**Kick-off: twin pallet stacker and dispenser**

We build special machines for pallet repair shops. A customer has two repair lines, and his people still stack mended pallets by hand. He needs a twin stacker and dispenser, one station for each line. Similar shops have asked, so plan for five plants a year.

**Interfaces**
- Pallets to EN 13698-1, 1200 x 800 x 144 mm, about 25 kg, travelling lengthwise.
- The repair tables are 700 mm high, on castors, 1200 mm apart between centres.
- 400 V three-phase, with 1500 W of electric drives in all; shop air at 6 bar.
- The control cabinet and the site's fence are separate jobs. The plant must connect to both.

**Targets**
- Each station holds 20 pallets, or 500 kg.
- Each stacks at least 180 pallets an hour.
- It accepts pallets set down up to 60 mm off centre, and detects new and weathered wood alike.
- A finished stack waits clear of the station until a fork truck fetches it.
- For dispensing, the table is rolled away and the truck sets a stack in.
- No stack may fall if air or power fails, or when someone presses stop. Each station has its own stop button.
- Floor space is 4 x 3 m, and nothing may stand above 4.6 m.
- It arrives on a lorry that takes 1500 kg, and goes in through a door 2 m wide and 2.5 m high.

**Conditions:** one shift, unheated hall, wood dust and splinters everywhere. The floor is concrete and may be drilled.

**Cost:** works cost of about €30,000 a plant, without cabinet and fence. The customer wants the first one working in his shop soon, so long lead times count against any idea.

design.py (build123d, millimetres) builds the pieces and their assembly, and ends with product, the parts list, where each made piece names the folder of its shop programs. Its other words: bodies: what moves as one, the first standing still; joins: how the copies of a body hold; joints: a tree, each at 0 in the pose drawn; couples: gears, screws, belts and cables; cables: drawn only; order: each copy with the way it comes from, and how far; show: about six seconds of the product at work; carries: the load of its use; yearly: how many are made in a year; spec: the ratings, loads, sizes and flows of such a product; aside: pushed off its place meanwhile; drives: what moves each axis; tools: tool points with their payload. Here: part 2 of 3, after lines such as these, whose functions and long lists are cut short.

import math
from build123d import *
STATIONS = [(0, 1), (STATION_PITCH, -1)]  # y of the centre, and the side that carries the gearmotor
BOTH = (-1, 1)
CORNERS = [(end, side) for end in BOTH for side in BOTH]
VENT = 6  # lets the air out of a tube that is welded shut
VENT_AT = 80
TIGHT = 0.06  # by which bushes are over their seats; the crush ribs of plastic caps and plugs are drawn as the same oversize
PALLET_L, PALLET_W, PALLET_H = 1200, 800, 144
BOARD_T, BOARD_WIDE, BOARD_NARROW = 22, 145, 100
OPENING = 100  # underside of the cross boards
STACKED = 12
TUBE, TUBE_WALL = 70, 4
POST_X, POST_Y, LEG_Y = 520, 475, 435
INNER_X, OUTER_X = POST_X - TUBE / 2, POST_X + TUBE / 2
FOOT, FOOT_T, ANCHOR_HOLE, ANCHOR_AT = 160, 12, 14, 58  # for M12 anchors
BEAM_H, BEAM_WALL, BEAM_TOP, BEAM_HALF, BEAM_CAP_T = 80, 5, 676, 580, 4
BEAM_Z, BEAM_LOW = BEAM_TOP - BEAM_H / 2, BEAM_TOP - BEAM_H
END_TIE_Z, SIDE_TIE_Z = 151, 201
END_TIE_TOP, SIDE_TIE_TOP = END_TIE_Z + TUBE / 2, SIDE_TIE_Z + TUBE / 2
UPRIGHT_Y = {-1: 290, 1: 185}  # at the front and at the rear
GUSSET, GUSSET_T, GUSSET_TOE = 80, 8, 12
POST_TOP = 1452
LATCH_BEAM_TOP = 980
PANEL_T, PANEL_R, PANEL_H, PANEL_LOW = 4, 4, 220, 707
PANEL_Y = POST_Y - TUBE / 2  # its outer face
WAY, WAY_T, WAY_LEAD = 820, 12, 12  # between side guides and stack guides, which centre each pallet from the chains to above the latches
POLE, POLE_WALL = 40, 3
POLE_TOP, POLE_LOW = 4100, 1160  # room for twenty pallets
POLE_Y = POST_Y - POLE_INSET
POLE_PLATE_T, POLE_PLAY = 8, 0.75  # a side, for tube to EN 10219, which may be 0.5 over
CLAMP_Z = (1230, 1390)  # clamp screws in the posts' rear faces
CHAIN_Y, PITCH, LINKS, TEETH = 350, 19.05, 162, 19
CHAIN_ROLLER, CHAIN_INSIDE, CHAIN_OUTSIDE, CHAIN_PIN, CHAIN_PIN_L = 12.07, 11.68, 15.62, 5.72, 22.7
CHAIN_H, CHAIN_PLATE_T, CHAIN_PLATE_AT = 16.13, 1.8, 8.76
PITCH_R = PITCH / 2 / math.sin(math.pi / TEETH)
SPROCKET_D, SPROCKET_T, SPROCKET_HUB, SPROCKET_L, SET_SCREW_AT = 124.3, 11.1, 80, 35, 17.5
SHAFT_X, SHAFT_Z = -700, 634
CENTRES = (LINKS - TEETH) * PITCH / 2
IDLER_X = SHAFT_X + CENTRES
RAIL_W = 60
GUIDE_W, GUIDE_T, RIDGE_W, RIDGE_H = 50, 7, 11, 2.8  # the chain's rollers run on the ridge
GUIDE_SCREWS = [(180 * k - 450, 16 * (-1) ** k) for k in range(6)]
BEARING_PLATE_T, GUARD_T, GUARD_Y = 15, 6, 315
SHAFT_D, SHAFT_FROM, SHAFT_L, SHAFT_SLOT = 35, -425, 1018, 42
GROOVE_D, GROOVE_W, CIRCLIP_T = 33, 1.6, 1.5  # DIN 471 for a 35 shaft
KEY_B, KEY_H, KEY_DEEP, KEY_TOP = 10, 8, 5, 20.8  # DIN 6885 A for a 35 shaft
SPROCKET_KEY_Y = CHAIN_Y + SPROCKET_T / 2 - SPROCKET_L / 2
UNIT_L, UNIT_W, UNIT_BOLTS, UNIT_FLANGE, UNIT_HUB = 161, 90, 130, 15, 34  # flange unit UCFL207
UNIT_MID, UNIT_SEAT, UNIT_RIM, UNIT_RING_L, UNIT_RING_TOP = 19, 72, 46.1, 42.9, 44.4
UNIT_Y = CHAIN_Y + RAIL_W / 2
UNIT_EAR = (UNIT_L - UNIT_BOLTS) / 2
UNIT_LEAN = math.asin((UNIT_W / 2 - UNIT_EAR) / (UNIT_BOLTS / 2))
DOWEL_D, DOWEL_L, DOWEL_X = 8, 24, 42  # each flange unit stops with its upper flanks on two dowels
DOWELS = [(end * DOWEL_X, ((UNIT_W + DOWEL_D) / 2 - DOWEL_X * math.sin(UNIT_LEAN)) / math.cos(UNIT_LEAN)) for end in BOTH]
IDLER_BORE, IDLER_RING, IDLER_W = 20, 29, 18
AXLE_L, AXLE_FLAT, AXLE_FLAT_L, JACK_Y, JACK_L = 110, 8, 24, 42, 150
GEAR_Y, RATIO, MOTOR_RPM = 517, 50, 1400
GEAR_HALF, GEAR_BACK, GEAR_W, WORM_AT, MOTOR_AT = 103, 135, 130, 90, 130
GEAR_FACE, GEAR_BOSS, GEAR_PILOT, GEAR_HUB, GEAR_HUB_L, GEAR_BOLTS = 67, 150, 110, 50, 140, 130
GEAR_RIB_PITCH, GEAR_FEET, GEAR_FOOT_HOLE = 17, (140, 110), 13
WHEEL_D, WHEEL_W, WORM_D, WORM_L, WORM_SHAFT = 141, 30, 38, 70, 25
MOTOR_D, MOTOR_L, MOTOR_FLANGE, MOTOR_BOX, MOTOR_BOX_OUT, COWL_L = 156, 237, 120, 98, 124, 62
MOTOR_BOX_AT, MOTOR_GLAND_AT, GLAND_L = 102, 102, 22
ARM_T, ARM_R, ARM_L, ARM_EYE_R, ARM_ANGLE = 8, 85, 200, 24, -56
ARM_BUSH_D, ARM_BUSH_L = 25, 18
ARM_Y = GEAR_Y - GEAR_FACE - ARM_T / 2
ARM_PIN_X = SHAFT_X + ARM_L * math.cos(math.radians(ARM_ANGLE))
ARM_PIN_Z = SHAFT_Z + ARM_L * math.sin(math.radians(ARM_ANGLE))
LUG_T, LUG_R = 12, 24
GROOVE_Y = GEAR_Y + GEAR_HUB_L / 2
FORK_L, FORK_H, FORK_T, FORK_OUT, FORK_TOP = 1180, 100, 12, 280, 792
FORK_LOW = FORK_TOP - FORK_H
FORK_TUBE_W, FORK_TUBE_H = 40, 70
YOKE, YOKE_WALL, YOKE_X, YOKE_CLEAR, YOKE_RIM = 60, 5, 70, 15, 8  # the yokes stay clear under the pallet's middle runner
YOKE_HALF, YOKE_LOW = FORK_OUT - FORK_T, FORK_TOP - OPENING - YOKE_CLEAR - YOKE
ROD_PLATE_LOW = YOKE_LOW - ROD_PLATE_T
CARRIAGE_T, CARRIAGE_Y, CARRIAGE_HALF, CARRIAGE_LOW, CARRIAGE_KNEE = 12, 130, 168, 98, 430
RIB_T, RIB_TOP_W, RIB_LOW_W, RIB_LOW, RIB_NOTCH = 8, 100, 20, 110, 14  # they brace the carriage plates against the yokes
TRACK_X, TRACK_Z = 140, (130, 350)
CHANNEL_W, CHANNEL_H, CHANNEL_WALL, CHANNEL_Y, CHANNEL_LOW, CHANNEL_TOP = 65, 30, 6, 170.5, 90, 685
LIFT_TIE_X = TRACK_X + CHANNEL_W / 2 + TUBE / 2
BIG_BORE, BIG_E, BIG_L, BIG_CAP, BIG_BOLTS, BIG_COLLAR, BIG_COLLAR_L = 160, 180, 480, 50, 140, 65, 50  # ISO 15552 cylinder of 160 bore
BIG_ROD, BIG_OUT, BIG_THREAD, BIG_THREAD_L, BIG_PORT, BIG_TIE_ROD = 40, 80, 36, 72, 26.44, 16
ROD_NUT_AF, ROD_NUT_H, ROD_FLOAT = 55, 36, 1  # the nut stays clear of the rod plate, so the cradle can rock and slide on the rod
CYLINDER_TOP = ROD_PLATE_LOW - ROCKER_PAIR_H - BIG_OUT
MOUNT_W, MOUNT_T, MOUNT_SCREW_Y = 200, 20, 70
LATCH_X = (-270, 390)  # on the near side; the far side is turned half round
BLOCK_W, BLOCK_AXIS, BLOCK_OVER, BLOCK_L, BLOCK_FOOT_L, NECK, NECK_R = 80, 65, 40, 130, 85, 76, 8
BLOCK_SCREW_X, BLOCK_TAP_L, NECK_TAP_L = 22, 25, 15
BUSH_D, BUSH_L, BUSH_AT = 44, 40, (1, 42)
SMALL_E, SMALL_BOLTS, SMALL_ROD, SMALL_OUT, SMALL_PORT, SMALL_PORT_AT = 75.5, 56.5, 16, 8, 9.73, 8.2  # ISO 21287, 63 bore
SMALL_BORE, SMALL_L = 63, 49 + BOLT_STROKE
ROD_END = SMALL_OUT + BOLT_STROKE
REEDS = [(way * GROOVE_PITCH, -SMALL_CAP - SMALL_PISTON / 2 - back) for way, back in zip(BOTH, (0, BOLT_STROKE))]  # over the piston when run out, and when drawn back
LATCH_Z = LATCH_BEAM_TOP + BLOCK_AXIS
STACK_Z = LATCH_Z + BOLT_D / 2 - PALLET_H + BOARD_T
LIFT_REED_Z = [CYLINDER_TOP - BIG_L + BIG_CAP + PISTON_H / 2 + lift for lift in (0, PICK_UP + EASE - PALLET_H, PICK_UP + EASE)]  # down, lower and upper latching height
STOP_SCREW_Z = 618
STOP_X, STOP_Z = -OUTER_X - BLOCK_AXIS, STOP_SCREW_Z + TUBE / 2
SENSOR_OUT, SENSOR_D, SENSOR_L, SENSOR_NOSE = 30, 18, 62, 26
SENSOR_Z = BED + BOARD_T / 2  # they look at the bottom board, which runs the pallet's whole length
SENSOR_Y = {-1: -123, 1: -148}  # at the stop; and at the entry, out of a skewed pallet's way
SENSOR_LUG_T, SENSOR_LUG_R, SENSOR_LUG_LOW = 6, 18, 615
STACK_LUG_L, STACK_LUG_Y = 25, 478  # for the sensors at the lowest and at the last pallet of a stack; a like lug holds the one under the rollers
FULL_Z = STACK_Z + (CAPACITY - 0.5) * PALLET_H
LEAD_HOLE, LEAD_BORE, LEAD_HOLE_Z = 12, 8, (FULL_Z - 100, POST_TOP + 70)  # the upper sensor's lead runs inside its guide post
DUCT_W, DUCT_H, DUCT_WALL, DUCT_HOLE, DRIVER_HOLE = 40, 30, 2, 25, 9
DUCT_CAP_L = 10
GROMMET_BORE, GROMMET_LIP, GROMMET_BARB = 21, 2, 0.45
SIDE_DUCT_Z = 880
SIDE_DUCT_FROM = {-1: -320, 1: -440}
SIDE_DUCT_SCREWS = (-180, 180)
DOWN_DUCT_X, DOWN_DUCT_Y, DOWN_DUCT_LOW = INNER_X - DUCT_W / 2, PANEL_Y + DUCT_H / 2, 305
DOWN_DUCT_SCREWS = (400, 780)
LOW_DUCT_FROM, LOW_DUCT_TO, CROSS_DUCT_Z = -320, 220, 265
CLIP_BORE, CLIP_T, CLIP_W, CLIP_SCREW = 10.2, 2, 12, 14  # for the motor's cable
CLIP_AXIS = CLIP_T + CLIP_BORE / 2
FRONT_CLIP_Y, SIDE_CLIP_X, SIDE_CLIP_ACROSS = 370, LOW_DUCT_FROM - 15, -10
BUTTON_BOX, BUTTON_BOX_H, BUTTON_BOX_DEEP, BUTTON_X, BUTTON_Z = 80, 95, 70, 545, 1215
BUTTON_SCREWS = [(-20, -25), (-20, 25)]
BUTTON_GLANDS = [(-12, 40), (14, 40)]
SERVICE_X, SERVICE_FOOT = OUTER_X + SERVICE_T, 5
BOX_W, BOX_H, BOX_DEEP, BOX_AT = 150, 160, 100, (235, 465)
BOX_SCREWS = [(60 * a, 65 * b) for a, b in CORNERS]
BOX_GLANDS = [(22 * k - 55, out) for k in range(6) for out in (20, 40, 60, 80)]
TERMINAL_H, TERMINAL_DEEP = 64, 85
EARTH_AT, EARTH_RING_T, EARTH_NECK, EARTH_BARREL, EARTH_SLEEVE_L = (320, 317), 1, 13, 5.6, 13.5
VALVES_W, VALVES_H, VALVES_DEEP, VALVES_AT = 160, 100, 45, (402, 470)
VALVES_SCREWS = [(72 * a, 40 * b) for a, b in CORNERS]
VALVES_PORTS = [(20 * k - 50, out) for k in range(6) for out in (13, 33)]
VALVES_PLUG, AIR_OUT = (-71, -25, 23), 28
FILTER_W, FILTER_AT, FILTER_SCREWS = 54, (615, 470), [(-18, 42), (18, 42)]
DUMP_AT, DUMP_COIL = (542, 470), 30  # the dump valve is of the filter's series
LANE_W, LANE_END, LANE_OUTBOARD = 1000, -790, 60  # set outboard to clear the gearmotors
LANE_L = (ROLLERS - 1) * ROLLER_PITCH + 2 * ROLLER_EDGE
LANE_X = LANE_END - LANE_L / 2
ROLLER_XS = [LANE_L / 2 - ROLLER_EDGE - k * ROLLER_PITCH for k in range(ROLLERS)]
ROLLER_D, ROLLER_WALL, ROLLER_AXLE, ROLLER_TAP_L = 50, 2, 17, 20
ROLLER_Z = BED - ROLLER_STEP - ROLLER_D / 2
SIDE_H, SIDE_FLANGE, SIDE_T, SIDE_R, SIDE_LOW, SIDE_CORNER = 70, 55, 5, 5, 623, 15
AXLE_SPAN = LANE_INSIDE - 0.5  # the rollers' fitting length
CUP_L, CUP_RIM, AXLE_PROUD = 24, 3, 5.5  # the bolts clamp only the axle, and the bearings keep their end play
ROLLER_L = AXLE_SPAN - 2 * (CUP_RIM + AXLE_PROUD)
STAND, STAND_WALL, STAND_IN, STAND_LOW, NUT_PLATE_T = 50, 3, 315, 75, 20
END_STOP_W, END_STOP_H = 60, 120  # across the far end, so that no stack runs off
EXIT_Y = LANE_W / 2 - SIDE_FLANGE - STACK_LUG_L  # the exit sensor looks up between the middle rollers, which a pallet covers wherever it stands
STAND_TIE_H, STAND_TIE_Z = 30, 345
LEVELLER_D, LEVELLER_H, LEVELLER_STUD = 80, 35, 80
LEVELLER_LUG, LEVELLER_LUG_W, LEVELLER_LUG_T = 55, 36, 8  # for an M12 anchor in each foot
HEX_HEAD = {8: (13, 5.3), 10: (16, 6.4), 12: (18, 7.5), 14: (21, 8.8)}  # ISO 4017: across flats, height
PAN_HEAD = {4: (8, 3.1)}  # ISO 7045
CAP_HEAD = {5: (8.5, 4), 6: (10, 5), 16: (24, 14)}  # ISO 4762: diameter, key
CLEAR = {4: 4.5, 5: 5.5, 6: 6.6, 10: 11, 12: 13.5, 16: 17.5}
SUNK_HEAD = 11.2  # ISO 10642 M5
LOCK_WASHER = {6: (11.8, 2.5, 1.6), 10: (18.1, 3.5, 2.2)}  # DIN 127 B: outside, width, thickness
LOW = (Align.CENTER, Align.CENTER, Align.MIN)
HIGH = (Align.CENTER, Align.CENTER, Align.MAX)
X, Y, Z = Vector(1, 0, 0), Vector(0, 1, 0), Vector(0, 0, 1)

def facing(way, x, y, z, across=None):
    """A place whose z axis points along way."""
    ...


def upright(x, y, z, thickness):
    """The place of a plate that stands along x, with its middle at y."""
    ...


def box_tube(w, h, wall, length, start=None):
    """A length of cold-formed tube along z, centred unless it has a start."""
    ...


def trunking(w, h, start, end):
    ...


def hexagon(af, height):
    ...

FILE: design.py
def toothed_wheel():
    """ISO 606 teeth about z, with a gap toward +x."""
    seat, flank, span = 0.505 * CHAIN_ROLLER, 0.12 * CHAIN_ROLLER * (TEETH + 2), math.radians(70 - 45 / TEETH)
    tips, root, bevel = SPROCKET_D / 2, SPROCKET_D / 2 - PITCH / 2, 0.13 * PITCH
    end = Vector(PITCH_R - seat * math.cos(span), seat * math.sin(span))
    centre = Vector(PITCH_R - (seat + flank) * math.cos(span), (seat + flank) * math.sin(span))
    turn = math.atan2(centre.Y, centre.X) - math.acos((centre.length ** 2 + (tips + 0.3) ** 2 - flank ** 2) / (2 * centre.length * (tips + 0.3)))
    tip = Vector(math.cos(turn), math.sin(turn)) * (tips + 0.3)
    middle = centre + ((end + tip) / 2 - centre).normalized() * flank
    with BuildPart() as wheel:
        with BuildSketch(Plane.XZ):
            Polygon((0, -SPROCKET_T / 2), (root, -SPROCKET_T / 2), (tips, bevel - SPROCKET_T / 2), (tips, SPROCKET_T / 2 - bevel), (root, SPROCKET_T / 2), (0, SPROCKET_T / 2), align=None)
        revolve(axis=Axis.Z)
        with BuildSketch(mode=Mode.PRIVATE) as gap:
            with BuildLine():
                ThreePointArc(end, (PITCH_R - seat, 0), (end.X, -end.Y))
                ThreePointArc((end.X, -end.Y), (middle.X, -middle.Y), (tip.X, -tip.Y))
                Polyline((tip.X, -tip.Y), (tips + 2, -tip.Y), (tips + 2, tip.Y), tip)
                ThreePointArc(tip, middle, end)
            make_face()
        with BuildSketch():
            with PolarLocations(0, TEETH):
                add(gap.sketch)
        extrude(amount=SPROCKET_T, both=True, mode=Mode.SUBTRACT)
    return wheel.part


def make_drive_sprocket():
    with BuildPart() as sprocket:
        add(toothed_wheel())
        with Locations((0, 0, -SPROCKET_T / 2)):
            Cylinder(SPROCKET_HUB / 2, SPROCKET_L, align=LOW)
        Hole(SHAFT_D / 2)
        Box(KEY_TOP, KEY_B, 2 * SPROCKET_L, align=(Align.MIN, Align.CENTER, Align.CENTER), mode=Mode.SUBTRACT)
        with Locations(facing(X, SPROCKET_HUB / 2, 0, SET_SCREW_AT)):
            Hole(8 / 2, SPROCKET_HUB / 3)
    return sprocket.part


def make_idler_sprocket():
    with BuildPart() as sprocket:
        add(toothed_wheel())
        Cylinder(28, IDLER_W - 4)
        Hole(IDLER_RING / 2 + 0.05)
        Cylinder(IDLER_RING / 2 + 4.05, 6.1, mode=Mode.SUBTRACT)  # the balls' track
    return sprocket.part


def make_idler_ring():
    with BuildPart() as ring:
        Cylinder(IDLER_RING / 2, IDLER_W)
        Cylinder(IDLER_RING / 2 + 4, 6)
        Hole(IDLER_BORE / 2)
    return ring.part


def link_places():
    """Each link's middle: the pins step by one pitch from the top of the drive sprocket."""
    run, wrap, pins = CENTRES / PITCH, TEETH / 2, []
    for k in range(LINKS):
        half, step = divmod(k, run + wrap)
        pin = Vector(step * PITCH, PITCH_R) if step < run else Vector(CENTRES, 0) + Vector(0, PITCH_R).rotate(Axis.Z, (run - step) * 360 / TEETH)
        pins.append(Vector(CENTRES, 0) - pin if half else pin)
    return [Location((p + q) / 2, (0, 0, math.degrees(math.atan2(q.Y - p.Y, q.X - p.X)))) for p, q in zip(pins, pins[1:] + pins[:1])]


def make_chain():
    with BuildPart() as inner:
        with BuildSketch(Plane.XY.offset(-CHAIN_OUTSIDE / 2), Plane.XY.offset(CHAIN_INSIDE / 2)):
            SlotCenterToCenter(PITCH, CHAIN_H)
        extrude(amount=(CHAIN_OUTSIDE - CHAIN_INSIDE) / 2)
        with GridLocations(PITCH, 0, 2, 1):
            Cylinder(CHAIN_ROLLER / 2, CHAIN_INSIDE)
    with BuildPart() as outer:
        with BuildSketch(*[Plane.XY.offset(side * CHAIN_PLATE_AT - CHAIN_PLATE_T / 2) for side in BOTH]):
            SlotCenterToCenter(PITCH, CHAIN_H)
        extrude(amount=CHAIN_PLATE_T)
        with GridLocations(PITCH, 0, 2, 1):
            Cylinder(CHAIN_PIN / 2, CHAIN_PIN_L)
    with BuildPart() as chain:
        add([(inner, outer)[k % 2].part.moved(place) for k, place in enumerate(link_places())])
    return chain.part


def make_bearing_housing():
    ear, lean = UNIT_EAR, UNIT_LEAN
    flanks = [(at + r * math.sin(lean), side * r * math.cos(lean)) for at, r, side in ((0, UNIT_W / 2, -1), (UNIT_BOLTS / 2, ear, -1), (UNIT_BOLTS / 2, ear, 1), (0, UNIT_W / 2, 1))]
    with BuildPart() as housing:
        with BuildSketch():
            Circle(UNIT_W / 2)
            with PolarLocations(0, 2):
                Polygon(*flanks, align=None)
            with GridLocations(UNIT_BOLTS, 0, 2, 1):
                Circle(ear)
        extrude(amount=UNIT_FLANGE)
        Cylinder(UNIT_W / 2 - 3, UNIT_HUB, align=LOW)
        with Locations(facing(-Y, 0, 0, UNIT_HUB - 9)):
            Cylinder(3, UNIT_W / 2 + 8, align=LOW)  # grease nipple
        Hole(UNIT_RIM / 2 + 0.05)
        Cylinder(UNIT_SEAT / 2 - 3, UNIT_MID - 10, align=LOW, mode=Mode.SUBTRACT)
        with Locations((0, 0, UNIT_MID + 10)):
            Cylinder(UNIT_SEAT / 2 - 3, UNIT_HUB, align=LOW, mode=Mode.SUBTRACT)
        with Locations((0, 0, UNIT_MID)):
            Cylinder(UNIT_RIM / 2 + 6.05, 10.1, mode=Mode.SUBTRACT)  # the balls' track
        with GridLocations(UNIT_BOLTS, 0, 2, 1):
            Hole(16 / 2)
    return housing.part


def make_bearing_ring():
    with BuildPart() as ring:
        with Locations((0, 0, UNIT_RING_TOP)):
            Cylinder(UNIT_RIM / 2, UNIT_RING_L, align=HIGH)
        with Locations((0, 0, UNIT_MID)):
            Cylinder(UNIT_RIM / 2 + 6, 10)
        Hole(SHAFT_D / 2)
    return ring.part


def make_gear_case():
    """The hollow shaft's axis is z; the worm stands along y, with the motor at -y."""
    length, middle = GEAR_HALF + GEAR_BACK, (GEAR_HALF - GEAR_BACK) / 2
    with BuildPart() as case:
        with BuildSketch():
            with Locations((middle, 0)):
                RectangleRounded(length, 2 * GEAR_HALF, 14)
        extrude(amount=GEAR_W / 2, both=True)
        with BuildSketch(*[Plane.XY.offset(side * GEAR_W / 2) for side in BOTH]):  # sunk flanks inside a rim
            with Locations((middle, 0)):
                RectangleRounded(length - 20, 2 * GEAR_HALF - 20, 6)
            with Locations(*[(x, 0) for x in (-WORM_AT - GEAR_RIB_PITCH, -WORM_AT, -GEAR_FEET[0] / 2 + GEAR_RIB_PITCH, GEAR_FEET[0] / 2 - GEAR_RIB_PITCH)]):  # upright ribs
                Rectangle(6, 2 * GEAR_HALF, mode=Mode.SUBTRACT)
        extrude(amount=18, both=True, mode=Mode.SUBTRACT)
        with Locations(*[(-GEAR_BACK, 0, GEAR_RIB_PITCH * k) for k in range(-2, 3)]):  # cooling ribs
            Box(24, 2 * GEAR_HALF - 36, 10, mode=Mode.SUBTRACT)
        with Locations(facing(Y, 0, GEAR_HALF, 0), facing(X, GEAR_HALF, 0, 0)):  # foot holes in the rim
            with GridLocations(*GEAR_FEET, 2, 2):
                Hole(GEAR_FOOT_HOLE / 2, 12)
        Cylinder(GEAR_BOSS / 2, 2 * GEAR_FACE)
        Cylinder(GEAR_PILOT / 2, GEAR_HUB_L - 1)
        with Locations(facing(-Y, -WORM_AT, -MOTOR_AT, 0)):  # IEC 80 B14 bell
            Cylinder(MOTOR_FLANGE / 2, 10, align=HIGH)
            Cylinder(42, MOTOR_AT - GEAR_HALF, align=HIGH)
        with Locations(facing(Y, -WORM_AT, GEAR_HALF, 0)):  # the worm's end cap
            Cylinder(31, 3, align=LOW)
        with Locations(facing(Y, GEAR_HALF / 2, GEAR_HALF, 0)):  # breather
            Cylinder(9, 12, align=LOW)
        Cylinder(WHEEL_D / 2 + 8, WHEEL_W + 30, mode=Mode.SUBTRACT)
        Hole(GEAR_HUB / 2 + 0.05)
        with Locations(facing(-Y, -WORM_AT, 0, 0)):
            Cylinder(WORM_D / 2 + 5, WORM_L + 0.2, mode=Mode.SUBTRACT)
            with Locations((0, 0, MOTOR_AT)):
                Hole(WORM_SHAFT / 2 + 0.05, MOTOR_AT + GEAR_HALF - 12)
        with Locations(*[facing(side * Z, 0, 0, side * GEAR_FACE) for side in BOTH]):
            with PolarLocations(GEAR_BOLTS / 2, 4, 45):
                Hole(10 / 2, 18)
    return case.part


def make_worm_wheel():
    with BuildPart() as wheel:
        Cylinder(WHEEL_D / 2, WHEEL_W)
        Cylinder(GEAR_HUB / 2 + 10, WHEEL_W + 29.8)
        Cylinder(GEAR_HUB / 2, GEAR_HUB_L)
        Hole(SHAFT_D / 2)
        Box(KEY_B, KEY_TOP, GEAR_HUB_L, align=(Align.CENTER, Align.MIN, Align.CENTER), mode=Mode.SUBTRACT)
    return wheel.part


def make_motor_housing():
    """Its flange is z = 0, its terminal box faces +y."""
    front, back = -42, COWL_L - MOTOR_L
    with BuildPart() as housing:
        with BuildSketch(Plane.XY.offset(front)):
            Circle(MOTOR_D / 2 - 10)
            with PolarLocations(MOTOR_D / 2 - 6.1, 30):
                Rectangle(12, 3)
        extrude(amount=back - front)
        with Locations((0, 0, front)):
            Cylinder(MOTOR_D / 2 - 3, 18, align=HIGH)
        Cylinder(MOTOR_FLANGE / 2, -front, align=HIGH)
        with Locations(facing(Y, 0, MOTOR_BOX_OUT, -MOTOR_BOX_AT)):
            Box(MOTOR_BOX, MOTOR_BOX, MOTOR_BOX_OUT - 50, align=HIGH)
            Box(MOTOR_BOX + 4, MOTOR_BOX + 4, 8, align=HIGH)
        with Locations(facing(-Z, 0, MOTOR_GLAND_AT, -MOTOR_BOX_AT - MOTOR_BOX / 2)):
            Cylinder(12, GLAND_L, align=LOW)
            Hole(10.4 / 2, GLAND_L)
        Hole(WORM_SHAFT / 2 + 0.05)
        with Locations((0, 0, (front + back) / 2)):
            Cylinder(35.4, 100.4, mode=Mode.SUBTRACT)  # the stator's bore
    return housing.part


def make_motor_cowl():
    with BuildPart() as cowl:
        with Locations((0, 0, -MOTOR_L)):
            Cylinder(MOTOR_D / 2, COWL_L, align=LOW)
        fillet(cowl.edges().group_by(Axis.Z)[0], 8)
        with Locations((0, 0, 3 - MOTOR_L)):
            Cylinder(MOTOR_D / 2 - 4, COWL_L, align=LOW, mode=Mode.SUBTRACT)
        with BuildSketch(Plane.XY.offset(-MOTOR_L)):  # air grille
            with PolarLocations(42, 16):
                Rectangle(40, 6)
        extrude(amount=4, mode=Mode.SUBTRACT)
    return cowl.part


def make_motor_rotor():
    with BuildPart() as rotor:
        with Locations((0, 0, 20 - MOTOR_L)):
            Cylinder(WORM_SHAFT / 2, MOTOR_L + MOTOR_AT + GEAR_HALF - 35, align=LOW)
            with PolarLocations(35, 7):
                Box(52, 3, 25, align=LOW)
        with Locations((0, 0, (COWL_L - MOTOR_L - 42) / 2)):
            Cylinder(35, 100)
        with Locations((0, 0, MOTOR_AT)):
            Cylinder(WORM_D / 2, WORM_L)
    return rotor.part


# ================================================================ ducts, sensors and services
def side_duct(side):
    """It lies along z, which is the station's x; its back is x = 0."""
    with BuildPart() as duct:
        with Locations((side * DUCT_W / 2, 0, 0)):
            add(trunking(DUCT_W, DUCT_H, SIDE_DUCT_FROM[side], INNER_X))
        with Locations(*[facing(X, 0, 0, x) for x in SIDE_DUCT_SCREWS]):
            Hole(CLEAR[4] / 2, 2 * DUCT_WALL)
        with Locations(*[facing(X, side * DUCT_W, 0, x) for x in SIDE_DUCT_SCREWS]):
            Hole(DRIVER_HOLE / 2, 2 * DUCT_WALL)
        with Locations(*[facing(X, side * DUCT_W, 0, -side * x) for x in LATCH_X], facing(Y, side * DUCT_H / 2, -DUCT_H / 2, DOWN_DUCT_X)):
            Hole(DUCT_HOLE / 2, DUCT_WALL)
    return duct.part


def make_near_duct():
    return side_duct(-1)


def make_far_duct():
    return side_duct(1)


def make_down_duct():
    with BuildPart() as duct:
        add(trunking(DUCT_W, DUCT_H, DOWN_DUCT_LOW, SIDE_DUCT_Z - DUCT_H / 2))
        for end, size in ((1, CLEAR[4]), (-1, DRIVER_HOLE)):
            with Locations(*[facing(X, end * DUCT_W / 2, 0, z) for z in DOWN_DUCT_SCREWS]):
                Hole(size / 2, 2 * DUCT_WALL)
    return duct.part


def make_low_duct():
    with BuildPart() as duct:
        add(trunking(DUCT_W, DUCT_H, LOW_DUCT_FROM, LOW_DUCT_TO))
        for face, size in ((-1, CLEAR[4]), (1, DRIVER_HOLE)):
            with Locations(*[facing(Y, 0, face * DUCT_H / 2, end * UPRIGHT_Y[1]) for end in BOTH]):
                Hole(size / 2, 2 * DUCT_WALL)
    return duct.part


def make_duct_cap():
    """The duct's end is z = 0."""
    with BuildPart() as cap:
        Box(DUCT_W, DUCT_H, DUCT_WALL, align=HIGH)
        fillet(cap.faces().sort_by(Axis.Z)[0].edges(), 1)
        add(trunking(DUCT_W - 2 * DUCT_WALL + TIGHT, DUCT_H - 2 * DUCT_WALL + TIGHT, 0, DUCT_CAP_L))
    return cap.part


def make_post_grommet():
    """The guide post's outer face is z = 0; a barb snaps in behind its wall."""
    with BuildPart() as grommet:
        Cylinder(LEAD_HOLE / 2 + GROMMET_LIP, GROMMET_LIP, align=LOW)
        Cylinder(LEAD_HOLE / 2, POLE_WALL, align=HIGH)
        with Locations((0, 0, -POLE_WALL)):
            Cone(LEAD_HOLE / 2 - GROMMET_BARB, LEAD_HOLE / 2 + GROMMET_BARB, GROMMET_LIP, align=HIGH)
        Hole(LEAD_BORE / 2)
    return grommet.part


def make_grommet():
    """The duct's outer face is z = 0."""
    with BuildPart() as grommet:
        Cylinder(DUCT_HOLE / 2 + GROMMET_LIP, GROMMET_LIP, align=LOW)
        Cylinder(DUCT_HOLE / 2, DUCT_WALL, align=HIGH)
        with Locations((0, 0, -DUCT_WALL)):
            Cone(DUCT_HOLE / 2 - GROMMET_BARB, DUCT_HOLE / 2 + GROMMET_BARB, GROMMET_LIP, align=HIGH)
        Hole(GROMMET_BORE / 2)
    return grommet.part


def make_cable_clip():
    """It stands on z = 0; the cable runs along x, and the screw is at +y."""
    with BuildPart() as clip:
        with BuildSketch(Plane.YZ):
            with Locations((0, CLIP_AXIS)):
                Circle(CLIP_AXIS)
            Rectangle(CLIP_SCREW + CLIP_W / 2, CLIP_T, align=(Align.MIN, Align.MIN))
            with Locations((0, CLIP_AXIS)):
                Circle(CLIP_BORE / 2, mode=Mode.SUBTRACT)
        extrude(amount=CLIP_W / 2, both=True)
        with Locations((0, CLIP_SCREW, 0)):
            Hole(CLEAR[4] / 2)
    return clip.part


def make_earth_ring():
    """The wire leaves along +x."""
    with BuildPart() as terminal:
        with BuildSketch():
            Circle(12 / 2)
            Rectangle(EARTH_NECK - 0.2, 0.85 * EARTH_BARREL, align=(Align.MIN, Align.CENTER))
            Circle(6.4 / 2, mode=Mode.SUBTRACT)
        extrude(amount=EARTH_RING_T)
        with BuildSketch(Plane.YZ.offset(EARTH_NECK - 0.8)):
            with Locations((0, EARTH_BARREL / 2)):
                Circle(EARTH_BARREL / 2)
                Circle(EARTH_BARREL / 2 - EARTH_RING_T, mode=Mode.SUBTRACT)
        extrude(amount=6.2)
    return terminal.part


def make_earth_sleeve():
    with BuildPart() as cover:
        with BuildSketch(Plane.YZ.offset(EARTH_NECK)):
            with Locations((0, EARTH_BARREL / 2)):
                Circle(6.7 / 2)
                Circle(EARTH_BARREL / 2 + 0.03, mode=Mode.SUBTRACT)
        extrude(amount=EARTH_SLEEVE_L)
        fillet(cover.edges().filter_by(GeomType.CIRCLE).group_by(Axis.X)[-1].sort_by(SortBy.RADIUS)[-1], 0.2)
    return cover.part


def make_sensor():
    """Its fixed nut bears on z = 0, and it looks along +z."""
    with BuildPart() as sensor:
        with Locations((0, 0, SENSOR_NOSE)):
            Cylinder(SENSOR_D / 2, SENSOR_L, align=HIGH)
        with Locations((0, 0, -4)):
            add(hexagon(24, 4))
        with Locations((0, 0, SENSOR_NOSE - SENSOR_L)):
            Hole(4.2 / 2, 10)
    return sensor.part


def make_button_box():
    with BuildPart() as box:
        with BuildSketch():
            RectangleRounded(BUTTON_BOX, BUTTON_BOX_H, 6)
        extrude(amount=BUTTON_BOX_DEEP - 10)
        with Locations((0, 0, 4)):
            Box(BUTTON_BOX - 6, BUTTON_BOX_H - 6, BUTTON_BOX_DEEP, align=LOW, mode=Mode.SUBTRACT)
        with Locations(*BUTTON_SCREWS):
            Hole(CLEAR[4] / 2)
        with Locations(*[facing(-Y, x, -BUTTON_BOX_H / 2, out) for x, out in BUTTON_GLANDS]):
            Cylinder(7, 10, align=LOW)
            Hole(5.2 / 2, 10)
        with Locations(facing(X, BUTTON_BOX / 2, 0, BUTTON_BOX_DEEP / 2)):  # the button's collar and contact block
            Cylinder(15, 10, align=LOW)
            Box(30, 40, 32, align=HIGH)
            with Locations((0, 0, 10)):
                Hole(9.1, 22)
    return box.part


def make_far_button_box():
    with BuildPart() as box:
        add(mirror(make_button_box(), Plane.YZ, mode=Mode.PRIVATE))
    return box.part


def make_button_lid():
    with BuildPart() as lid:
        with BuildSketch(Plane.XY.offset(BUTTON_BOX_DEEP - 10)):
            RectangleRounded(BUTTON_BOX, BUTTON_BOX_H, 6)
        extrude(amount=10)
        fillet(lid.edges().group_by(Axis.Z)[-1], 2)
        with Locations((0, 0, BUTTON_BOX_DEEP - 3)):
            Box(BUTTON_BOX - 6, BUTTON_BOX_H - 6, 10, align=HIGH, mode=Mode.SUBTRACT)
    return lid.part


def make_stop_button():
    with BuildPart() as button:
        with Locations((0, 0, 15)):
            Cylinder(20, 14, align=LOW)
        fillet(button.edges().group_by(Axis.Z)[-1], 8)
        with Locations((0, 0, 15)):
            Cylinder(9, 22, align=HIGH)
    return button.part


def make_terminal_box():
    with BuildPart() as box:
        with BuildSketch():
            RectangleRounded(BOX_W, BOX_H, 8)
        extrude(amount=BOX_DEEP)
        with Locations((0, 0, SERVICE_FOOT)):
            Box(BOX_W - 8, BOX_H - 8, BOX_DEEP, align=LOW, mode=Mode.SUBTRACT)
            Box(BOX_W - 20, 35, 7.5, align=LOW)  # the rail and its terminals
            with GridLocations(6.2, 0, 20, 1):
                Box(5.2, TERMINAL_H, TERMINAL_DEEP, align=LOW)
        with Locations(*BOX_SCREWS):
            Hole(CLEAR[5] / 2)
        with Locations(*[facing(-Y, y, -BOX_H / 2, out) for y, out in BOX_GLANDS]):
            Cylinder(8.5, GLAND_L, align=LOW)
            Hole(10.4 / 2, GLAND_L)
    return box.part


def make_terminal_lid():
    with BuildPart() as lid:
        with BuildSketch(Plane.XY.offset(BOX_DEEP)):
            RectangleRounded(BOX_W, BOX_H, 8)
        extrude(amount=6)
        with BuildSketch(Plane.XY.offset(BOX_DEEP + 6)):  # keyed socket for the cabinet's cable
            RectangleRounded(43, 120, 5)
            RectangleRounded(35, 104, 3, mode=Mode.SUBTRACT)
            with GridLocations(7, 8, 4, 12):
                Circle(1.25)
        extrude(amount=26)
    return lid.part


def make_valve_terminal():
    with BuildPart() as valves:
        Box(VALVES_W, VALVES_H, SERVICE_FOOT, align=LOW)
        Box(VALVES_W - 32, VALVES_H, VALVES_DEEP, align=LOW)
        Box(VALVES_W, 50, VALVES_DEEP, align=LOW)
        with Locations((0, 0, VALVES_DEEP)):
            with GridLocations(20, 0, 6, 1):
                Box(19, VALVES_H + 20, 32, align=LOW)
        with Locations(facing(Y, -VALVES_W / 4, VALVES_H / 2, VALVES_DEEP / 2)):  # the latches' regulator
            Cylinder(12, 30, align=LOW)
        with Locations(*VALVES_SCREWS):
            Hole(CLEAR[5] / 2)
        for k, (y, out) in enumerate(VALVES_PORTS):  # the last valve feeds the lift
            with Locations(facing(-Y, y, -VALVES_H / 2, out)):
                Hole((12.2 if k >= 10 else 6.2) / 2, 14)
        with Locations(facing(-Y, *VALVES_PLUG)):
            Hole(5.2 / 2, 14)
        with Locations(facing(X, VALVES_W / 2, 0, AIR_OUT)):
            Hole(12.2 / 2, 14)
    return valves.part


def make_dump_valve():
    with BuildPart() as valve:
        Box(FILTER_W, FILTER_W, 2 * AIR_OUT, align=LOW)
        Box(FILTER_W, 52, SERVICE_FOOT, align=(Align.CENTER, Align.MIN, Align.MIN))
        with Locations((0, 0, 2 * AIR_OUT)):  # coil and plug
            Box(DUMP_COIL, FILTER_W, DUMP_COIL, align=LOW)
        with Locations(facing(-Y, 0, -FILTER_W / 2, 2 * AIR_OUT + DUMP_COIL / 2)):
            Hole(5.2 / 2, 14)
        with Locations(facing(-Y, 0, -FILTER_W / 2, AIR_OUT)):  # silencer
            Cylinder(12, 60, align=LOW)
        with Locations(*[facing(end * X, end * FILTER_W / 2, 0, AIR_OUT) for end in BOTH]):
            Hole(12.2 / 2, 14)
            Hole(4.5, FILTER_W / 2)
        with Locations(*FILTER_SCREWS):
            Hole(CLEAR[5] / 2, SERVICE_FOOT + 1)
    return valve.part


def make_filter_regulator():
    with BuildPart() as unit:
        Box(FILTER_W, FILTER_W, 2 * AIR_OUT, align=LOW)
        Box(FILTER_W, 52, SERVICE_FOOT, align=(Align.CENTER, Align.MIN, Align.MIN))
        with Locations(facing(Y, 0, 0, AIR_OUT + 4)):  # knob above, bowl and drain below
            Cylinder(12, 80, align=LOW)
            Cylinder(22, 125, align=HIGH)
            Cylinder(5, 140, align=HIGH)
        Cylinder(20, 2 * AIR_OUT + 22, align=LOW)  # gauge
        with Locations(facing(X, FILTER_W / 2, 0, AIR_OUT)):  # plug for the shop's air
            Cylinder(8, 20, align=LOW)
            Hole(4.5, FILTER_W)
        with Locations(facing(-X, -FILTER_W / 2, 0, AIR_OUT)):
            Hole(12.2 / 2, 14)
        with Locations(*FILTER_SCREWS):
            Hole(CLEAR[5] / 2, SERVICE_FOOT + 1)
    return unit.part


# ================================================================ roller conveyor
def make_conveyor_rail():
    """It lies along x; its outer face is y = 0 and its underside z = 0."""
    with BuildPart() as rail:
        with BuildSketch(Plane.YZ) as section:
            Polygon((0, 0), (SIDE_FLANGE, 0), (SIDE_FLANGE, SIDE_T), (SIDE_T, SIDE_T), (SIDE_T, SIDE_H), (0, SIDE_H), align=None)
            fillet(section.vertices().sort_by_distance((SIDE_T, SIDE_T))[0], SIDE_R)
            fillet(section.vertices().sort_by_distance((0, 0))[0], SIDE_R + SIDE_T)
        extrude(amount=LANE_L / 2, both=True)
        fillet(rail.edges().filter_by(Axis.Y).group_by(Axis.Z)[-1], SIDE_CORNER)
        with Locations(*[facing(-Y, x, 0, ROLLER_Z - SIDE_LOW) for x in ROLLER_XS]):
            Hole(CLEAR[10] / 2)
    return rail.part


def make_conveyor_leg():
    with BuildPart() as leg:
        add(box_tube(STAND, STAND, STAND_WALL, SIDE_LOW - STAND_LOW, STAND_LOW))
        with Locations(facing(X, STAND / 2, 0, SIDE_LOW - VENT_AT)):
            Hole(VENT / 2, 2 * STAND_WALL)
    return leg.part


def make_conveyor_tie():
    length = LANE_W - 2 * STAND
    with BuildPart() as tie:
        add(box_tube(STAND, STAND_TIE_H, STAND_WALL, length))
        with Locations(facing(-Y, 0, -STAND_TIE_H / 2, length / 2 - VENT_AT)):
            Hole(VENT / 2, 2 * STAND_WALL)
    return tie.part


def make_end_stop():
    return box_tube(END_STOP_W, END_STOP_H, STAND_WALL, LANE_W)


def make_nut_plate():
    with BuildPart() as plate:
        with BuildSketch():
            RectangleRounded(STAND, STAND, 2 * STAND_WALL)
        extrude(amount=NUT_PLATE_T)
        Hole(16 / 2)  # M16 for the levelling foot
    return plate.part


def make_leveller_stud():
    with BuildPart() as stud:
        Cylinder(16 / 2, LEVELLER_STUD, align=LOW)
        with Locations((0, 0, -9)):
            add(hexagon(24, 9))
        Cylinder(6, 20, align=HIGH)
        with Locations((0, 0, 13.5 - LEVELLER_H)):
            Sphere(10.5)
    return stud.part


def make_leveller_base():
    with BuildPart() as base:
        with BuildSketch(Plane.XZ.shift_origin((0, 0, -LEVELLER_H))):
            Polygon((0, 0), (LEVELLER_D / 2, 0), (LEVELLER_D / 2, 5), (18, 14), (15, 18.5), (0, 18.5), align=None)
        revolve(axis=Axis.Z)
        with BuildSketch(Plane.XY.offset(-LEVELLER_H)):
            with Locations((LEVELLER_LUG / 2, 0)):
                SlotCenterToCenter(LEVELLER_LUG, LEVELLER_LUG_W)
            with Locations((LEVELLER_LUG, 0)):
                Circle(ANCHOR_HOLE / 2, mode=Mode.SUBTRACT)
        extrude(amount=LEVELLER_LUG_T)
        with Locations((0, 0, 13.5 - LEVELLER_H)):
            Sphere(10.55, mode=Mode.SUBTRACT)
    return base.part


def make_roller_tube():
    with BuildPart() as tube:
        Cylinder(ROLLER_D / 2, ROLLER_L)
        Hole(ROLLER_D / 2 - ROLLER_WALL)
    return tube.part


def make_roller_axle():
    with BuildPart() as axle:
        Cylinder(ROLLER_AXLE / 2, AXLE_SPAN)
        chamfer(axle.edges().filter_by(GeomType.CIRCLE), 0.5)
        with Locations(*[facing(end * Z, 0, 0, end * AXLE_SPAN / 2) for end in BOTH]):
            Hole(10 / 2, ROLLER_TAP_L)  # M10
    return axle.part


def make_roller_cup():
    """The tube's end is z = 0; the ball bearing is inside."""
    with BuildPart() as cup:
        Cylinder(ROLLER_D / 2 - ROLLER_WALL, CUP_L, align=HIGH)
        Cylinder(ROLLER_D / 2, CUP_RIM, align=LOW)
        fillet(cup.edges().group_by(Axis.Z)[-1], 1.5)
        Hole(ROLLER_AXLE / 2 + 0.05)
    return cup.part


# ================================================================ pallets and fasteners
def make_pallet():
    outer = (PALLET_W - BOARD_NARROW) / 2
    runners = [(-outer, BOARD_NARROW), (0, BOARD_WIDE), (outer, BOARD_NARROW)]
    edge = (PALLET_W - BOARD_WIDE) / 2
    deck = [(-edge, BOARD_WIDE), (-edge / 2, BOARD_NARROW), (0, BOARD_WIDE), (edge / 2, BOARD_NARROW), (edge, BOARD_WIDE)]
    rows = [k * (PALLET_L - BOARD_WIDE) / 2 for k in (-1, 0, 1)]
    with BuildPart() as pallet:
        for y, wide in runners:
            with Locations((0, y, 0)):
                Box(PALLET_L, wide, BOARD_T, align=LOW)
            with Locations(*[(x, y, 0) for x in rows]):
                Box(BOARD_WIDE, wide, OPENING, align=LOW)
        with Locations(*[(x, 0, OPENING) for x in rows]):
            Box(BOARD_WIDE, PALLET_W, BOARD_T, align=LOW)
        for y, wide in deck:
            with Locations((0, y, PALLET_H)):
                Box(PALLET_L, wide, BOARD_T, align=HIGH)
        with Locations(*[Location((a * PALLET_L / 2, b * PALLET_W / 2, 0), (0, 0, 45)) for a, b in CORNERS]):
            Box(24, 24, PALLET_H, align=LOW, mode=Mode.SUBTRACT)
    return pallet.part


def make_hex_bolt(d, length):
    with BuildPart() as bolt:
        add(hexagon(*HEX_HEAD[d]))
        Cylinder(d / 2, length, align=HIGH)
        chamfer(bolt.faces().sort_by(Axis.Z)[0].edges(), 0.6)
    return bolt.part


def make_cap_screw(d, length):
    head, key = CAP_HEAD[d]
    with BuildPart() as screw:
        Cylinder(head / 2, d, align=LOW)
        Cylinder(d / 2, length, align=HIGH)
        with Locations((0, 0, d / 2)):
            add(hexagon(key, d), mode=Mode.SUBTRACT)
    return screw.part


def make_pan_screw(d, length):
    head, height = PAN_HEAD[d]
    with BuildPart() as screw:
        Cylinder(head / 2, height, align=LOW)
        fillet(screw.faces().sort_by(Axis.Z)[-1].edges(), height / 2)
        Cylinder(d / 2, length, align=HIGH)
    return screw.part


def make_sunk_screw(d, length):
    with BuildPart() as screw:
        Cone(d / 2, SUNK_HEAD / 2, (SUNK_HEAD - d) / 2, align=HIGH)
        Cylinder(d / 2, length, align=HIGH)
        with Locations((0, 0, -2)):
            add(hexagon(3, 2), mode=Mode.SUBTRACT)
    return screw.part


def make_set_screw(d, length):
    with BuildPart() as screw:
        Cylinder(d / 2, length, align=HIGH)
        with Locations((0, 0, -5)):
            add(hexagon(d / 2, 5), mode=Mode.SUBTRACT)
    return screw.part

def make_lock_washer(d):
    outside, wide, thick = LOCK_WASHER[d]
    with BuildPart() as washer:
        Cylinder(outside / 2, thick, align=LOW)
        Hole(outside / 2 - wide)
        with Locations(Location((outside / 2, 0, thick / 2), (30, 0, 0))):  # the slanting split
            Box(outside / 2, 0.12 * wide + 0.1, 4 * thick, mode=Mode.SUBTRACT)
    return washer.part


def make_nut(d, af, height):
    with BuildPart() as nut:
        add(hexagon(af, height))
        Hole(d / 2)
    return nut.part


# ================================================================ where the copies stand
def lay_out(drive):
    """The places of each piece's copies in one station, whose gearmotor is on the side named."""
    posts = [Pos(end * POST_X, side * POST_Y, 0) for end, side in CORNERS]
    poles = [Pos(end * POST_X, side * POLE_Y, 0) for end, side in CORNERS]
    collars = [post * Rot(0, 0, 90 - 90 * side) for post, (_, side) in zip(posts, CORNERS)]
    inner, outer = CORNERS.index((1, drive)), CORNERS.index((1, -drive))  # the rear posts
    legs = [Pos(end * POST_X, side * LEG_Y, 0) for end, side in CORNERS]
    latches = [facing(-side * Y, -side * x, side * PANEL_Y, LATCH_Z) for side in BOTH for x in LATCH_X]
    units = [*latches, facing(Z, STOP_X, 0, STOP_Z, Y)]
    cylinders = [unit * Pos(0, 0, -BLOCK_L) for unit in units]
    tracks = [facing(side * Y, end * TRACK_X, side * CARRIAGE_Y, z) for end, side in CORNERS for z in TRACK_Z]
    shaft = Location((SHAFT_X, 0, SHAFT_Z), (0, 0, 90 * drive))
    sprockets = [facing(-side * Y, SHAFT_X, side * CHAIN_Y, SHAFT_Z, Z) for side in BOTH]
    bearings = [facing(side * Y, SHAFT_X, side * UNIT_Y, SHAFT_Z) for side in BOTH]
    idlers = [facing(Y, IDLER_X, side * CHAIN_Y, SHAFT_Z, -Z) for side in BOTH]
    jacks = [facing(X, 0, side * CHAIN_Y + k * JACK_Y, SHAFT_Z) for side in BOTH for k in BOTH]
    gear = facing(-Y, SHAFT_X, drive * GEAR_Y, SHAFT_Z)
    motor = facing(Z, SHAFT_X - WORM_AT, drive * GEAR_Y, SHAFT_Z - MOTOR_AT, Y)
    arm_screws = [facing(-drive * Y, SHAFT_X, drive * (ARM_Y - ARM_T / 2), SHAFT_Z) * place for place in PolarLocations(GEAR_BOLTS / 2, 4, 45).local_locations]
    sensors = [facing(Y, end * (OUTER_X + SENSOR_OUT), SENSOR_Y[end] - SENSOR_LUG_T / 2, SENSOR_Z) for end in BOTH]
    stack_sensors = [facing(-drive * Y, 0, drive * STACK_LUG_Y, LATCH_BEAM_TOP + STACK_LUG_L),
                     facing(-drive * Y, POST_X + POLE / 2 + STACK_LUG_L, drive * STACK_LUG_Y, FULL_Z, -drive * Z)]
    low_ducts = [facing(X, 0, LEG_Y, SIDE_TIE_TOP + DUCT_H / 2), facing(Y, INNER_X - DUCT_H / 2, 0, CROSS_DUCT_Z, -Z)]
    clips = [Location((-POST_X, drive * FRONT_CLIP_Y, END_TIE_TOP), (0, 0, 90 + 90 * drive)), Pos(SIDE_CLIP_X, LEG_Y + SIDE_CLIP_ACROSS, SIDE_TIE_TOP)]
    earth = facing(X, SERVICE_X, *EARTH_AT, -Z)
    buttons = facing(-drive * Y, BUTTON_X, -drive * (POST_Y + TUBE / 2), BUTTON_Z)  # on the plant's outer side
    box, valves, dump, air = [facing(X, SERVICE_X, *at) for at in (BOX_AT, VALVES_AT, DUMP_AT, FILTER_AT)]
    lane = Pos(LANE_X, -drive * LANE_OUTBOARD, 0)
    exits = [lane * facing(Z, 0, drive * EXIT_Y, SIDE_LOW, -drive * X)]
    stands = [lane * Pos(end * (LANE_L / 2 - STAND_IN), side * (LANE_W - STAND) / 2, 0) for end, side in CORNERS]
    rollers = [lane * facing(Y, x, 0, ROLLER_Z) for x in ROLLER_XS]
    cups = [roller * facing(side * Z, 0, 0, side * ROLLER_L / 2) for roller in rollers for side in BOTH]
    return {
        "Foot plate": legs,
        "Leg": legs,
        "Cross tie": [facing(Y, end * x, 0, z) for x, z in ((POST_X, END_TIE_Z), (LIFT_TIE_X, SIDE_TIE_Z)) for end in BOTH],
        "Side tie": [facing(X, 0, side * LEG_Y, SIDE_TIE_Z) for side in BOTH],
        "Upright": [Pos(end * POST_X, side * UPRIGHT_Y[end], 0) for end, side in CORNERS],
        "Cross beam": [facing(Y, end * POST_X, 0, BEAM_Z) for end in BOTH],
        "Beam cap": [facing(side * Y, end * POST_X, side * (BEAM_HALF - BEAM_CAP_T), BEAM_Z) for end, side in CORNERS],
        "Gusset": [facing(side * X, end * POST_X - side * GUSSET_T / 2, side * (LEG_Y + TUBE / 2), BEAM_LOW) for end, side in CORNERS],
        "Chain rail": [facing(X, 0, side * CHAIN_Y, BEAM_Z) for side in BOTH],
        "Bearing plate": [upright(SHAFT_X, side * (UNIT_Y - BEARING_PLATE_T / 2), SHAFT_Z, BEARING_PLATE_T) for side in BOTH],
        "Guard plate": [upright(SHAFT_X, side * GUARD_Y, SHAFT_Z, GUARD_T) for side in BOTH],
        "Take-up plate": [upright(OUTER_X, side * CHAIN_Y + k * (RAIL_W - GUARD_T) / 2, SHAFT_Z, GUARD_T) for side in BOTH for k in BOTH],
        "Torque lug": [upright(ARM_PIN_X, drive * (ARM_Y - (ARM_BUSH_L + LUG_T) / 2), ARM_PIN_Z, LUG_T)],
        "Sensor lug": [facing(end * Y, end * (OUTER_X + SENSOR_OUT), SENSOR_Y[end] - end * SENSOR_LUG_T / 2, SENSOR_Z) for end in BOTH],
        "Stack lug": stack_sensors,
        "Post": [posts[0], posts[1], posts[inner]],
        "Button post": [posts[outer]] if drive > 0 else [],
        "Far button post": [posts[outer]] if drive < 0 else [],
        "Weld nut": [post * facing(X, TUBE / 2, 0, z) for post in posts for z in CLAMP_Z],
        "Latch beam": [facing(-side * X, 0, side * POST_Y, LATCH_BEAM_TOP - TUBE / 2) for side in BOTH],
        "Near panel": [Pos(0, -PANEL_Y, PANEL_LOW)],
        "Far panel": [Pos(0, PANEL_Y, PANEL_LOW)],
        "Side guide": [facing(-side * Z, 0, side * (PANEL_Y - PANEL_T), PANEL_LOW + (1 + side) * WAY_T / 2) for side in BOTH],
        "Stack guide": [facing(side * X, end * POST_X - side * WAY_T / 2, 0, 0) for end, side in CORNERS],
        "Guide channel": [Location((end * TRACK_X, side * CHANNEL_Y, 0), (0, 0, 90 + 90 * side)) for end, side in CORNERS],
        "Cylinder bearer": [facing(Y, end * LIFT_TIE_X, 0, CYLINDER_TOP - TUBE / 2) for end in BOTH],
        "Crush sleeve": [*[unit * facing(Y, side * BLOCK_SCREW_X, -BLOCK_AXIS - TUBE, -TUBE / 2) for unit in latches for side in BOTH],
                         *[facing(X, end * POST_X - TUBE / 2, side * BLOCK_SCREW_X, STOP_SCREW_Z) for end, side in CORNERS],
                         *[Pos(end * LIFT_TIE_X, side * MOUNT_SCREW_Y, CYLINDER_TOP - TUBE) for end, side in CORNERS]],
        "Service plate": [facing(X, OUTER_X, 0, 0)],
        "Guide post": [poles[0], poles[1], poles[outer]],
        "Sensor post": [poles[inner]],
        "Post cap": [collar * Pos(0, 0, POST_TOP) for collar in collars],
        "Post spigot": [collar * Pos(0, 0, z) for collar in collars for z in (POLE_LOW + POLE_PLATE_T, POST_TOP - POLE_PLATE_T)],
        "Post plug": [pole * Pos(0, 0, POLE_TOP) for pole in poles],
        "Post grommet": [poles[inner] * facing(X, POLE / 2, 0, z) for z in LEAD_HOLE_Z],
        "Clamp screw": [post * facing(X, POLE / 2 + 30, 0, z) for post in posts for z in CLAMP_Z],
        "Fork bar": [upright(0, FORK_T / 2 - FORK_OUT, FORK_LOW, FORK_T)],
        "Far fork bar": [upright(0, FORK_OUT - FORK_T / 2, FORK_LOW, FORK_T)],
        "Fork tube": [facing(X, 0, side * (FORK_OUT - FORK_T - FORK_TUBE_W / 2), FORK_LOW + FORK_TUBE_H / 2) for side in BOTH],
        "Yoke tube": [facing(Y, end * YOKE_X, 0, YOKE_LOW + YOKE / 2) for end in BOTH],
        "Rod plate": [Pos(0, 0, ROD_PLATE_LOW)],
        "Carriage plate": [upright(0, side * (CARRIAGE_Y - CARRIAGE_T / 2), 0, CARRIAGE_T) for side in BOTH],
        "Carriage rib": [facing(side * X, end * YOKE_X - side * RIB_T / 2, side * CARRIAGE_Y, 0) for end, side in CORNERS],
        "Track stud": tracks,
        "Track ring": tracks,
        "Track nut": [track * facing(-Z, 0, 0, -CARRIAGE_T) for track in tracks],
        "Cylinder plate": [Pos(0, 0, CYLINDER_TOP)],
        "Lift cylinder": [Pos(0, 0, CYLINDER_TOP)],
        "Lift rod": [Pos(0, 0, CYLINDER_TOP)],
        "Lift reed": [Location((BIG_BOLTS / 2, BIG_BOLTS / 2, z), (0, 0, 225)) for z in LIFT_REED_Z],
        "Lift elbow": [facing(X, BIG_E / 2, 0, CYLINDER_TOP - BIG_L / 2 + way * (BIG_L - BIG_CAP) / 2, -way * Z) for way in BOTH],
        "Rod washer": [Pos(0, 0, CYLINDER_TOP + BIG_OUT)],
        "Rod seat": [Pos(0, 0, CYLINDER_TOP + BIG_OUT)],
        "Rod nut": [Pos(0, 0, YOKE_LOW + ROD_FLOAT)],
        "Cylinder screw": [Pos(a * BIG_BOLTS / 2, b * BIG_BOLTS / 2, CYLINDER_TOP + MOUNT_T) for a, b in CORNERS],
        "Bearer bolt": [Pos(end * LIFT_TIE_X, side * MOUNT_SCREW_Y, CYLINDER_TOP + MOUNT_T) for end, side in CORNERS],
        "Bearer nut": [facing(-Z, end * LIFT_TIE_X, side * MOUNT_SCREW_Y, CYLINDER_TOP - TUBE) for end, side in CORNERS],
        "Latch block": units,
        "Latch bush": [unit * Pos(0, 0, -z) for unit in units for z in BUSH_AT],
        "Latch bolt": units,
        "Latch cylinder": cylinders,
        "Latch rod": cylinders,
        "Coupling screw": [cylinder * Pos(0, 0, ROD_END) for cylinder in cylinders],
        "Latch reed": [cylinder * Pos(x, 0, z) for cylinder in cylinders for x, z in REEDS],
        "Latch elbow": [cylinder * facing(Y, 0, SMALL_E / 2, z, X if cylinder is cylinders[-1] else -X) for cylinder in cylinders for z in (-SMALL_PORT_AT, SMALL_PORT_AT - SMALL_L)],
        "Latch screw": [cylinder * facing(-Z, a * SMALL_BOLTS / 2, b * SMALL_BOLTS / 2, -SMALL_L) for cylinder in cylinders for a, b in CORNERS],
        "Block bolt": [unit * facing(-Y, side * BLOCK_SCREW_X, -BLOCK_AXIS - TUBE, -TUBE / 2) for unit in units for side in BOTH],
        "Chain guide": [Pos(0, side * CHAIN_Y, BEAM_TOP) for side in BOTH],
        "Guide screw": [Pos(x, side * CHAIN_Y + y, BEAM_TOP + GUIDE_T) for side in BOTH for x, y in GUIDE_SCREWS],
        "Drive shaft": [shaft],
        "Sprocket key": [shaft * Pos(side * drive * SPROCKET_KEY_Y, 0, SHAFT_D / 2 - KEY_DEEP) for side in BOTH],
        "Gear key": [shaft * Pos(GEAR_Y, 0, SHAFT_D / 2 - KEY_DEEP)],
        "Drive sprocket": sprockets,
        "Set screw": [sprocket * facing(X, SHAFT_D / 2 - KEY_DEEP + KEY_H + 16, 0, SET_SCREW_AT) for sprocket in sprockets],
        "Bearing housing": bearings,
        "Bearing ring": bearings,
        "Bearing dowel": [bearing * Pos(x, z, -DOWEL_L / 2) for bearing in bearings for x, z in DOWELS],
        "Bearing bolt": [bearing * Pos(k * UNIT_BOLTS / 2, 0, UNIT_FLANGE) for bearing in bearings for k in BOTH],
        "Shaft spacer": [shaft * facing(X, UNIT_Y + UNIT_RING_TOP, 0, 0)],
        "Circlip": [shaft * facing(X, GROOVE_Y + (GROOVE_W - CIRCLIP_T) / 2, 0, 0)],
        "Gear case": [gear],
        "Worm wheel": [gear],
        "Motor housing": [motor],
        "Motor cowl": [motor],
        "Motor rotor": [motor],
        "Torque arm": [upright(SHAFT_X, drive * ARM_Y, SHAFT_Z, ARM_T) * Rot(0, 0, ARM_ANGLE)],
        "Arm bush": [upright(ARM_PIN_X, drive * ARM_Y, ARM_PIN_Z, ARM_BUSH_L)],
        "Arm washer": arm_screws,
        "Arm screw": [place * Pos(0, 0, LOCK_WASHER[10][2]) for place in arm_screws],
        "Arm pin": [facing(drive * Y, ARM_PIN_X, drive * (ARM_Y + ARM_BUSH_L / 2), ARM_PIN_Z)],
        "Idler sprocket": idlers,
        "Idler ring": idlers,
        "Idler spacer": [idler * facing(k * Z, 0, 0, k * IDLER_W / 2) for idler in idlers for k in BOTH],
        "Idler axle": [facing(X, IDLER_X, side * CHAIN_Y, SHAFT_Z) for side in BOTH],
        "Jack screw": [jack * Pos(0, 0, OUTER_X + JACK_L) for jack in jacks],
        "Jack nut": [jack * Pos(0, 0, IDLER_X + AXLE_FLAT) for jack in jacks],
        "Chain": [facing(-Y, SHAFT_X, side * CHAIN_Y, SHAFT_Z) for side in BOTH],
        "Sensor": sensors + stack_sensors + exits,
        "Sensor nut": [sensor * Pos(0, 0, SENSOR_LUG_T) for sensor in sensors + stack_sensors + exits],
        "Near duct": [facing(X, 0, -PANEL_Y, SIDE_DUCT_Z)],
        "Far duct": [facing(X, 0, PANEL_Y, SIDE_DUCT_Z)],
        "Duct cap": [facing(X, SIDE_DUCT_FROM[side], side * (PANEL_Y + DUCT_W / 2), SIDE_DUCT_Z) for side in BOTH],
        "Down duct": [Pos(DOWN_DUCT_X, side * DOWN_DUCT_Y, 0) for side in BOTH],
        "Low duct": low_ducts,
        "Duct screw": [*[facing(side * Y, x, side * (PANEL_Y + DUCT_WALL), SIDE_DUCT_Z) for side in BOTH for x in SIDE_DUCT_SCREWS],
                       *[facing(-X, INNER_X - DUCT_WALL, side * DOWN_DUCT_Y, z) for side in BOTH for z in DOWN_DUCT_SCREWS],
                       *[duct * facing(Y, 0, DUCT_WALL - DUCT_H / 2, end * UPRIGHT_Y[1]) for duct in low_ducts for end in BOTH]],
        "Grommet": [facing(side * Y, -side * x, side * (PANEL_Y + DUCT_W), SIDE_DUCT_Z) for side in BOTH for x in LATCH_X],
        "Cable clip": clips,
        "Clip screw": [clip * Pos(0, CLIP_SCREW, CLIP_T) for clip in clips],
        "Earth ring": [earth],
        "Earth sleeve": [earth],
        "Earth washer": [earth * Pos(0, 0, EARTH_RING_T)],
        "Earth screw": [earth * Pos(0, 0, EARTH_RING_T + LOCK_WASHER[6][2])],
        "Button box": [buttons] if drive > 0 else [],
        "Far button box": [buttons] if drive < 0 else [],
        "Button lid": [buttons],
        "Stop button": [buttons * facing(drive * X, drive * BUTTON_BOX / 2, 0, BUTTON_BOX_DEEP / 2)],
        "Button screw": [buttons * Pos(drive * x, z, 4) for x, z in BUTTON_SCREWS],
        "Terminal box": [box],
        "Terminal lid": [box],
        "Valve terminal": [valves],
        "Dump valve": [dump],
        "Filter regulator": [air],
        "Service screw": [place * Pos(y, z, SERVICE_FOOT) for place, screws in ((box, BOX_SCREWS), (valves, VALVES_SCREWS), (dump, FILTER_SCREWS), (air, FILTER_SCREWS)) for y, z in screws],
        "Conveyor rail": [lane * Location((0, side * LANE_W / 2, SIDE_LOW), (0, 0, 90 + 90 * side)) for side in BOTH],
        "Conveyor leg": stands,
        "Conveyor tie": [lane * facing(Y, end * (LANE_L / 2 - STAND_IN), 0, STAND_TIE_Z) for end in BOTH],
        "End stop": [lane * facing(Y, -(LANE_L + END_STOP_W) / 2, 0, SIDE_LOW + END_STOP_H / 2)],
        "Exit lug": exits,
        "Nut plate": [stand * Pos(0, 0, STAND_LOW - NUT_PLATE_T) for stand in stands],
        "Leveller stud": [stand * Pos(0, 0, LEVELLER_H) for stand in stands],
        "Leveller base": [stand * Pos(0, 0, LEVELLER_H) for stand in stands],
        "Leveller nut": [stand * facing(-Z, 0, 0, STAND_LOW - NUT_PLATE_T) for stand in stands],
        "Roller tube": rollers,
        "Roller axle": rollers,
        "Roller cup": cups,
        "Roller bolt": [cup * Pos(0, 0, (LANE_W - ROLLER_L) / 2) for cup in cups],
        "Pallet": [Pos(0, 0, STACK_Z + k * PALLET_H) for k in range(STACKED)],
    }


PLACES = [{name: [Pos(0, y, 0) * place for place in places] for name, places in lay_out(drive).items()} for y, drive in STATIONS]


def copies(name, piece):
    return [place * piece for station in PLACES for place in station[name]]


def of(name, s, *picks):
    """The names of a piece's copies in station s: all of them, or those picked."""
    before = sum(len(station[name]) for station in PLACES[:s])
    return [f"{name}-{before + k + 1}" for k in picks or range(len(PLACES[s][name]))]


def one(name, s, k=0):
    return of(name, s, k)[0]


def every(s, *names):
    return [copy for name in names for copy in of(name, s)]


def posts_of(s):
    """The thick posts, corner by corner."""
    names = of("Post", s)
    names.insert(CORNERS.index((1, -STATIONS[s][1])), *every(s, "Button post", "Far button post"))
    return names


def poles_of(s):
    """The guide posts, corner by corner."""
    names = of("Guide post", s)
    names.insert(CORNERS.index((1, STATIONS[s][1])), one("Sensor post", s))
    return names


def listed(vector):
    return [round(value, 4) + 0 for value in vector]


def spot(name, s, k=0, at=(0, 0, 0)):
    """Where a point of a copy lies in the plant."""
    return (PLACES[s][name][k] * Pos(*at)).position


def heading(name, s, k=0, along=Z):
    return listed(spot(name, s, k, along) - spot(name, s, k))


# ================================================================ what is made and what is bought
BLUE, RED, GREY, ZINC, BRIGHT = "#1f5fc4 paint", "#d8321e paint", "#9a9da0 plastic", "zinc steel", "bright steel"
STEEL, C45 = "mild steel S235", "steel C45"
MADE = {
    (STEEL, BLUE): ["Foot plate", "Leg", "Cross tie", "Side tie", "Upright", "Cross beam", "Beam cap", "Gusset", "Chain rail", "Bearing plate", "Guard plate",
                    "Take-up plate", "Torque lug", "Sensor lug", "Stack lug", "Post", "Button post", "Far button post", "Latch beam", "Near panel", "Far panel", "Side guide",
                    "Stack guide", "Guide channel", "Cylinder bearer", "Crush sleeve", "Service plate", "Guide post", "Sensor post", "Post cap", "Post spigot", "Fork bar",
                    "Far fork bar", "Fork tube", "Yoke tube", "Rod plate", "Carriage plate", "Carriage rib", "Cylinder plate", "Latch block", "Torque arm"],
    (STEEL, RED): ["Conveyor rail", "Conveyor leg", "Conveyor tie", "End stop", "Nut plate"],
    (STEEL, ZINC): ["Shaft spacer", "Idler spacer"],
    (C45, BRIGHT): ["Drive shaft", "Idler axle"],
    (C45, "blackened steel"): ["Latch bolt"],
    ("HDPE", "black plastic"): ["Chain guide"],
    ("PVC", GREY): ["Near duct", "Far duct", "Down duct", "Low duct"],
}
# Screws and nuts with no lock nut or lock washer, and the coupling screws, are set with medium thread locker
STANDARD = {
    "Clamp screw": "ISO4017 M12x30", "Track nut": "ISO4035 M20x1.5", "Cylinder screw": "ISO4762 M16x40", "Bearer bolt": "ISO4017 M12x110", "Bearer nut": "ISO4032 M12",
    "Latch screw": "ISO4762 M6x120", "Block bolt": "ISO4017 M12x90", "Guide screw": "ISO10642 M5x12", "Set screw": "ISO4026 M8x16", "Bearing bolt": "ISO4017 M14x30",
    "Arm screw": "ISO4017 M10x25", "Arm pin": "ISO4017 M12x30", "Jack screw": f"ISO4017 M8x{JACK_L}", "Jack nut": "ISO4032 M8", "Clip screw": "ISO7045 M4x6", "Earth screw": "ISO4762 M6x10",
    "Duct screw": "ISO7045 M4x6", "Button screw": "ISO7045 M4x8", "Service screw": "ISO4762 M5x10", "Leveller nut": "ISO4032 M16", "Roller bolt": "ISO4017 M10x20",
    "Bearing dowel": f"ISO2338 {DOWEL_D}x{DOWEL_L}",
}


def thread(d, pitch, start, along, length, male=False):
    return {"male": male, "d": d, "pitch": pitch, "from": listed(start), "to": listed(Vector(*start) + along * length)}


def unit(name, **parts):
    """The parts of one bought unit: material, finish, grams and threads of each."""
    return {part.replace("_", " "): {"bought": name, "material": material, "finish": finish, "grams": grams, **({"threads": threads} if threads else {})}
            for part, (material, finish, grams, *threads) in parts.items()}
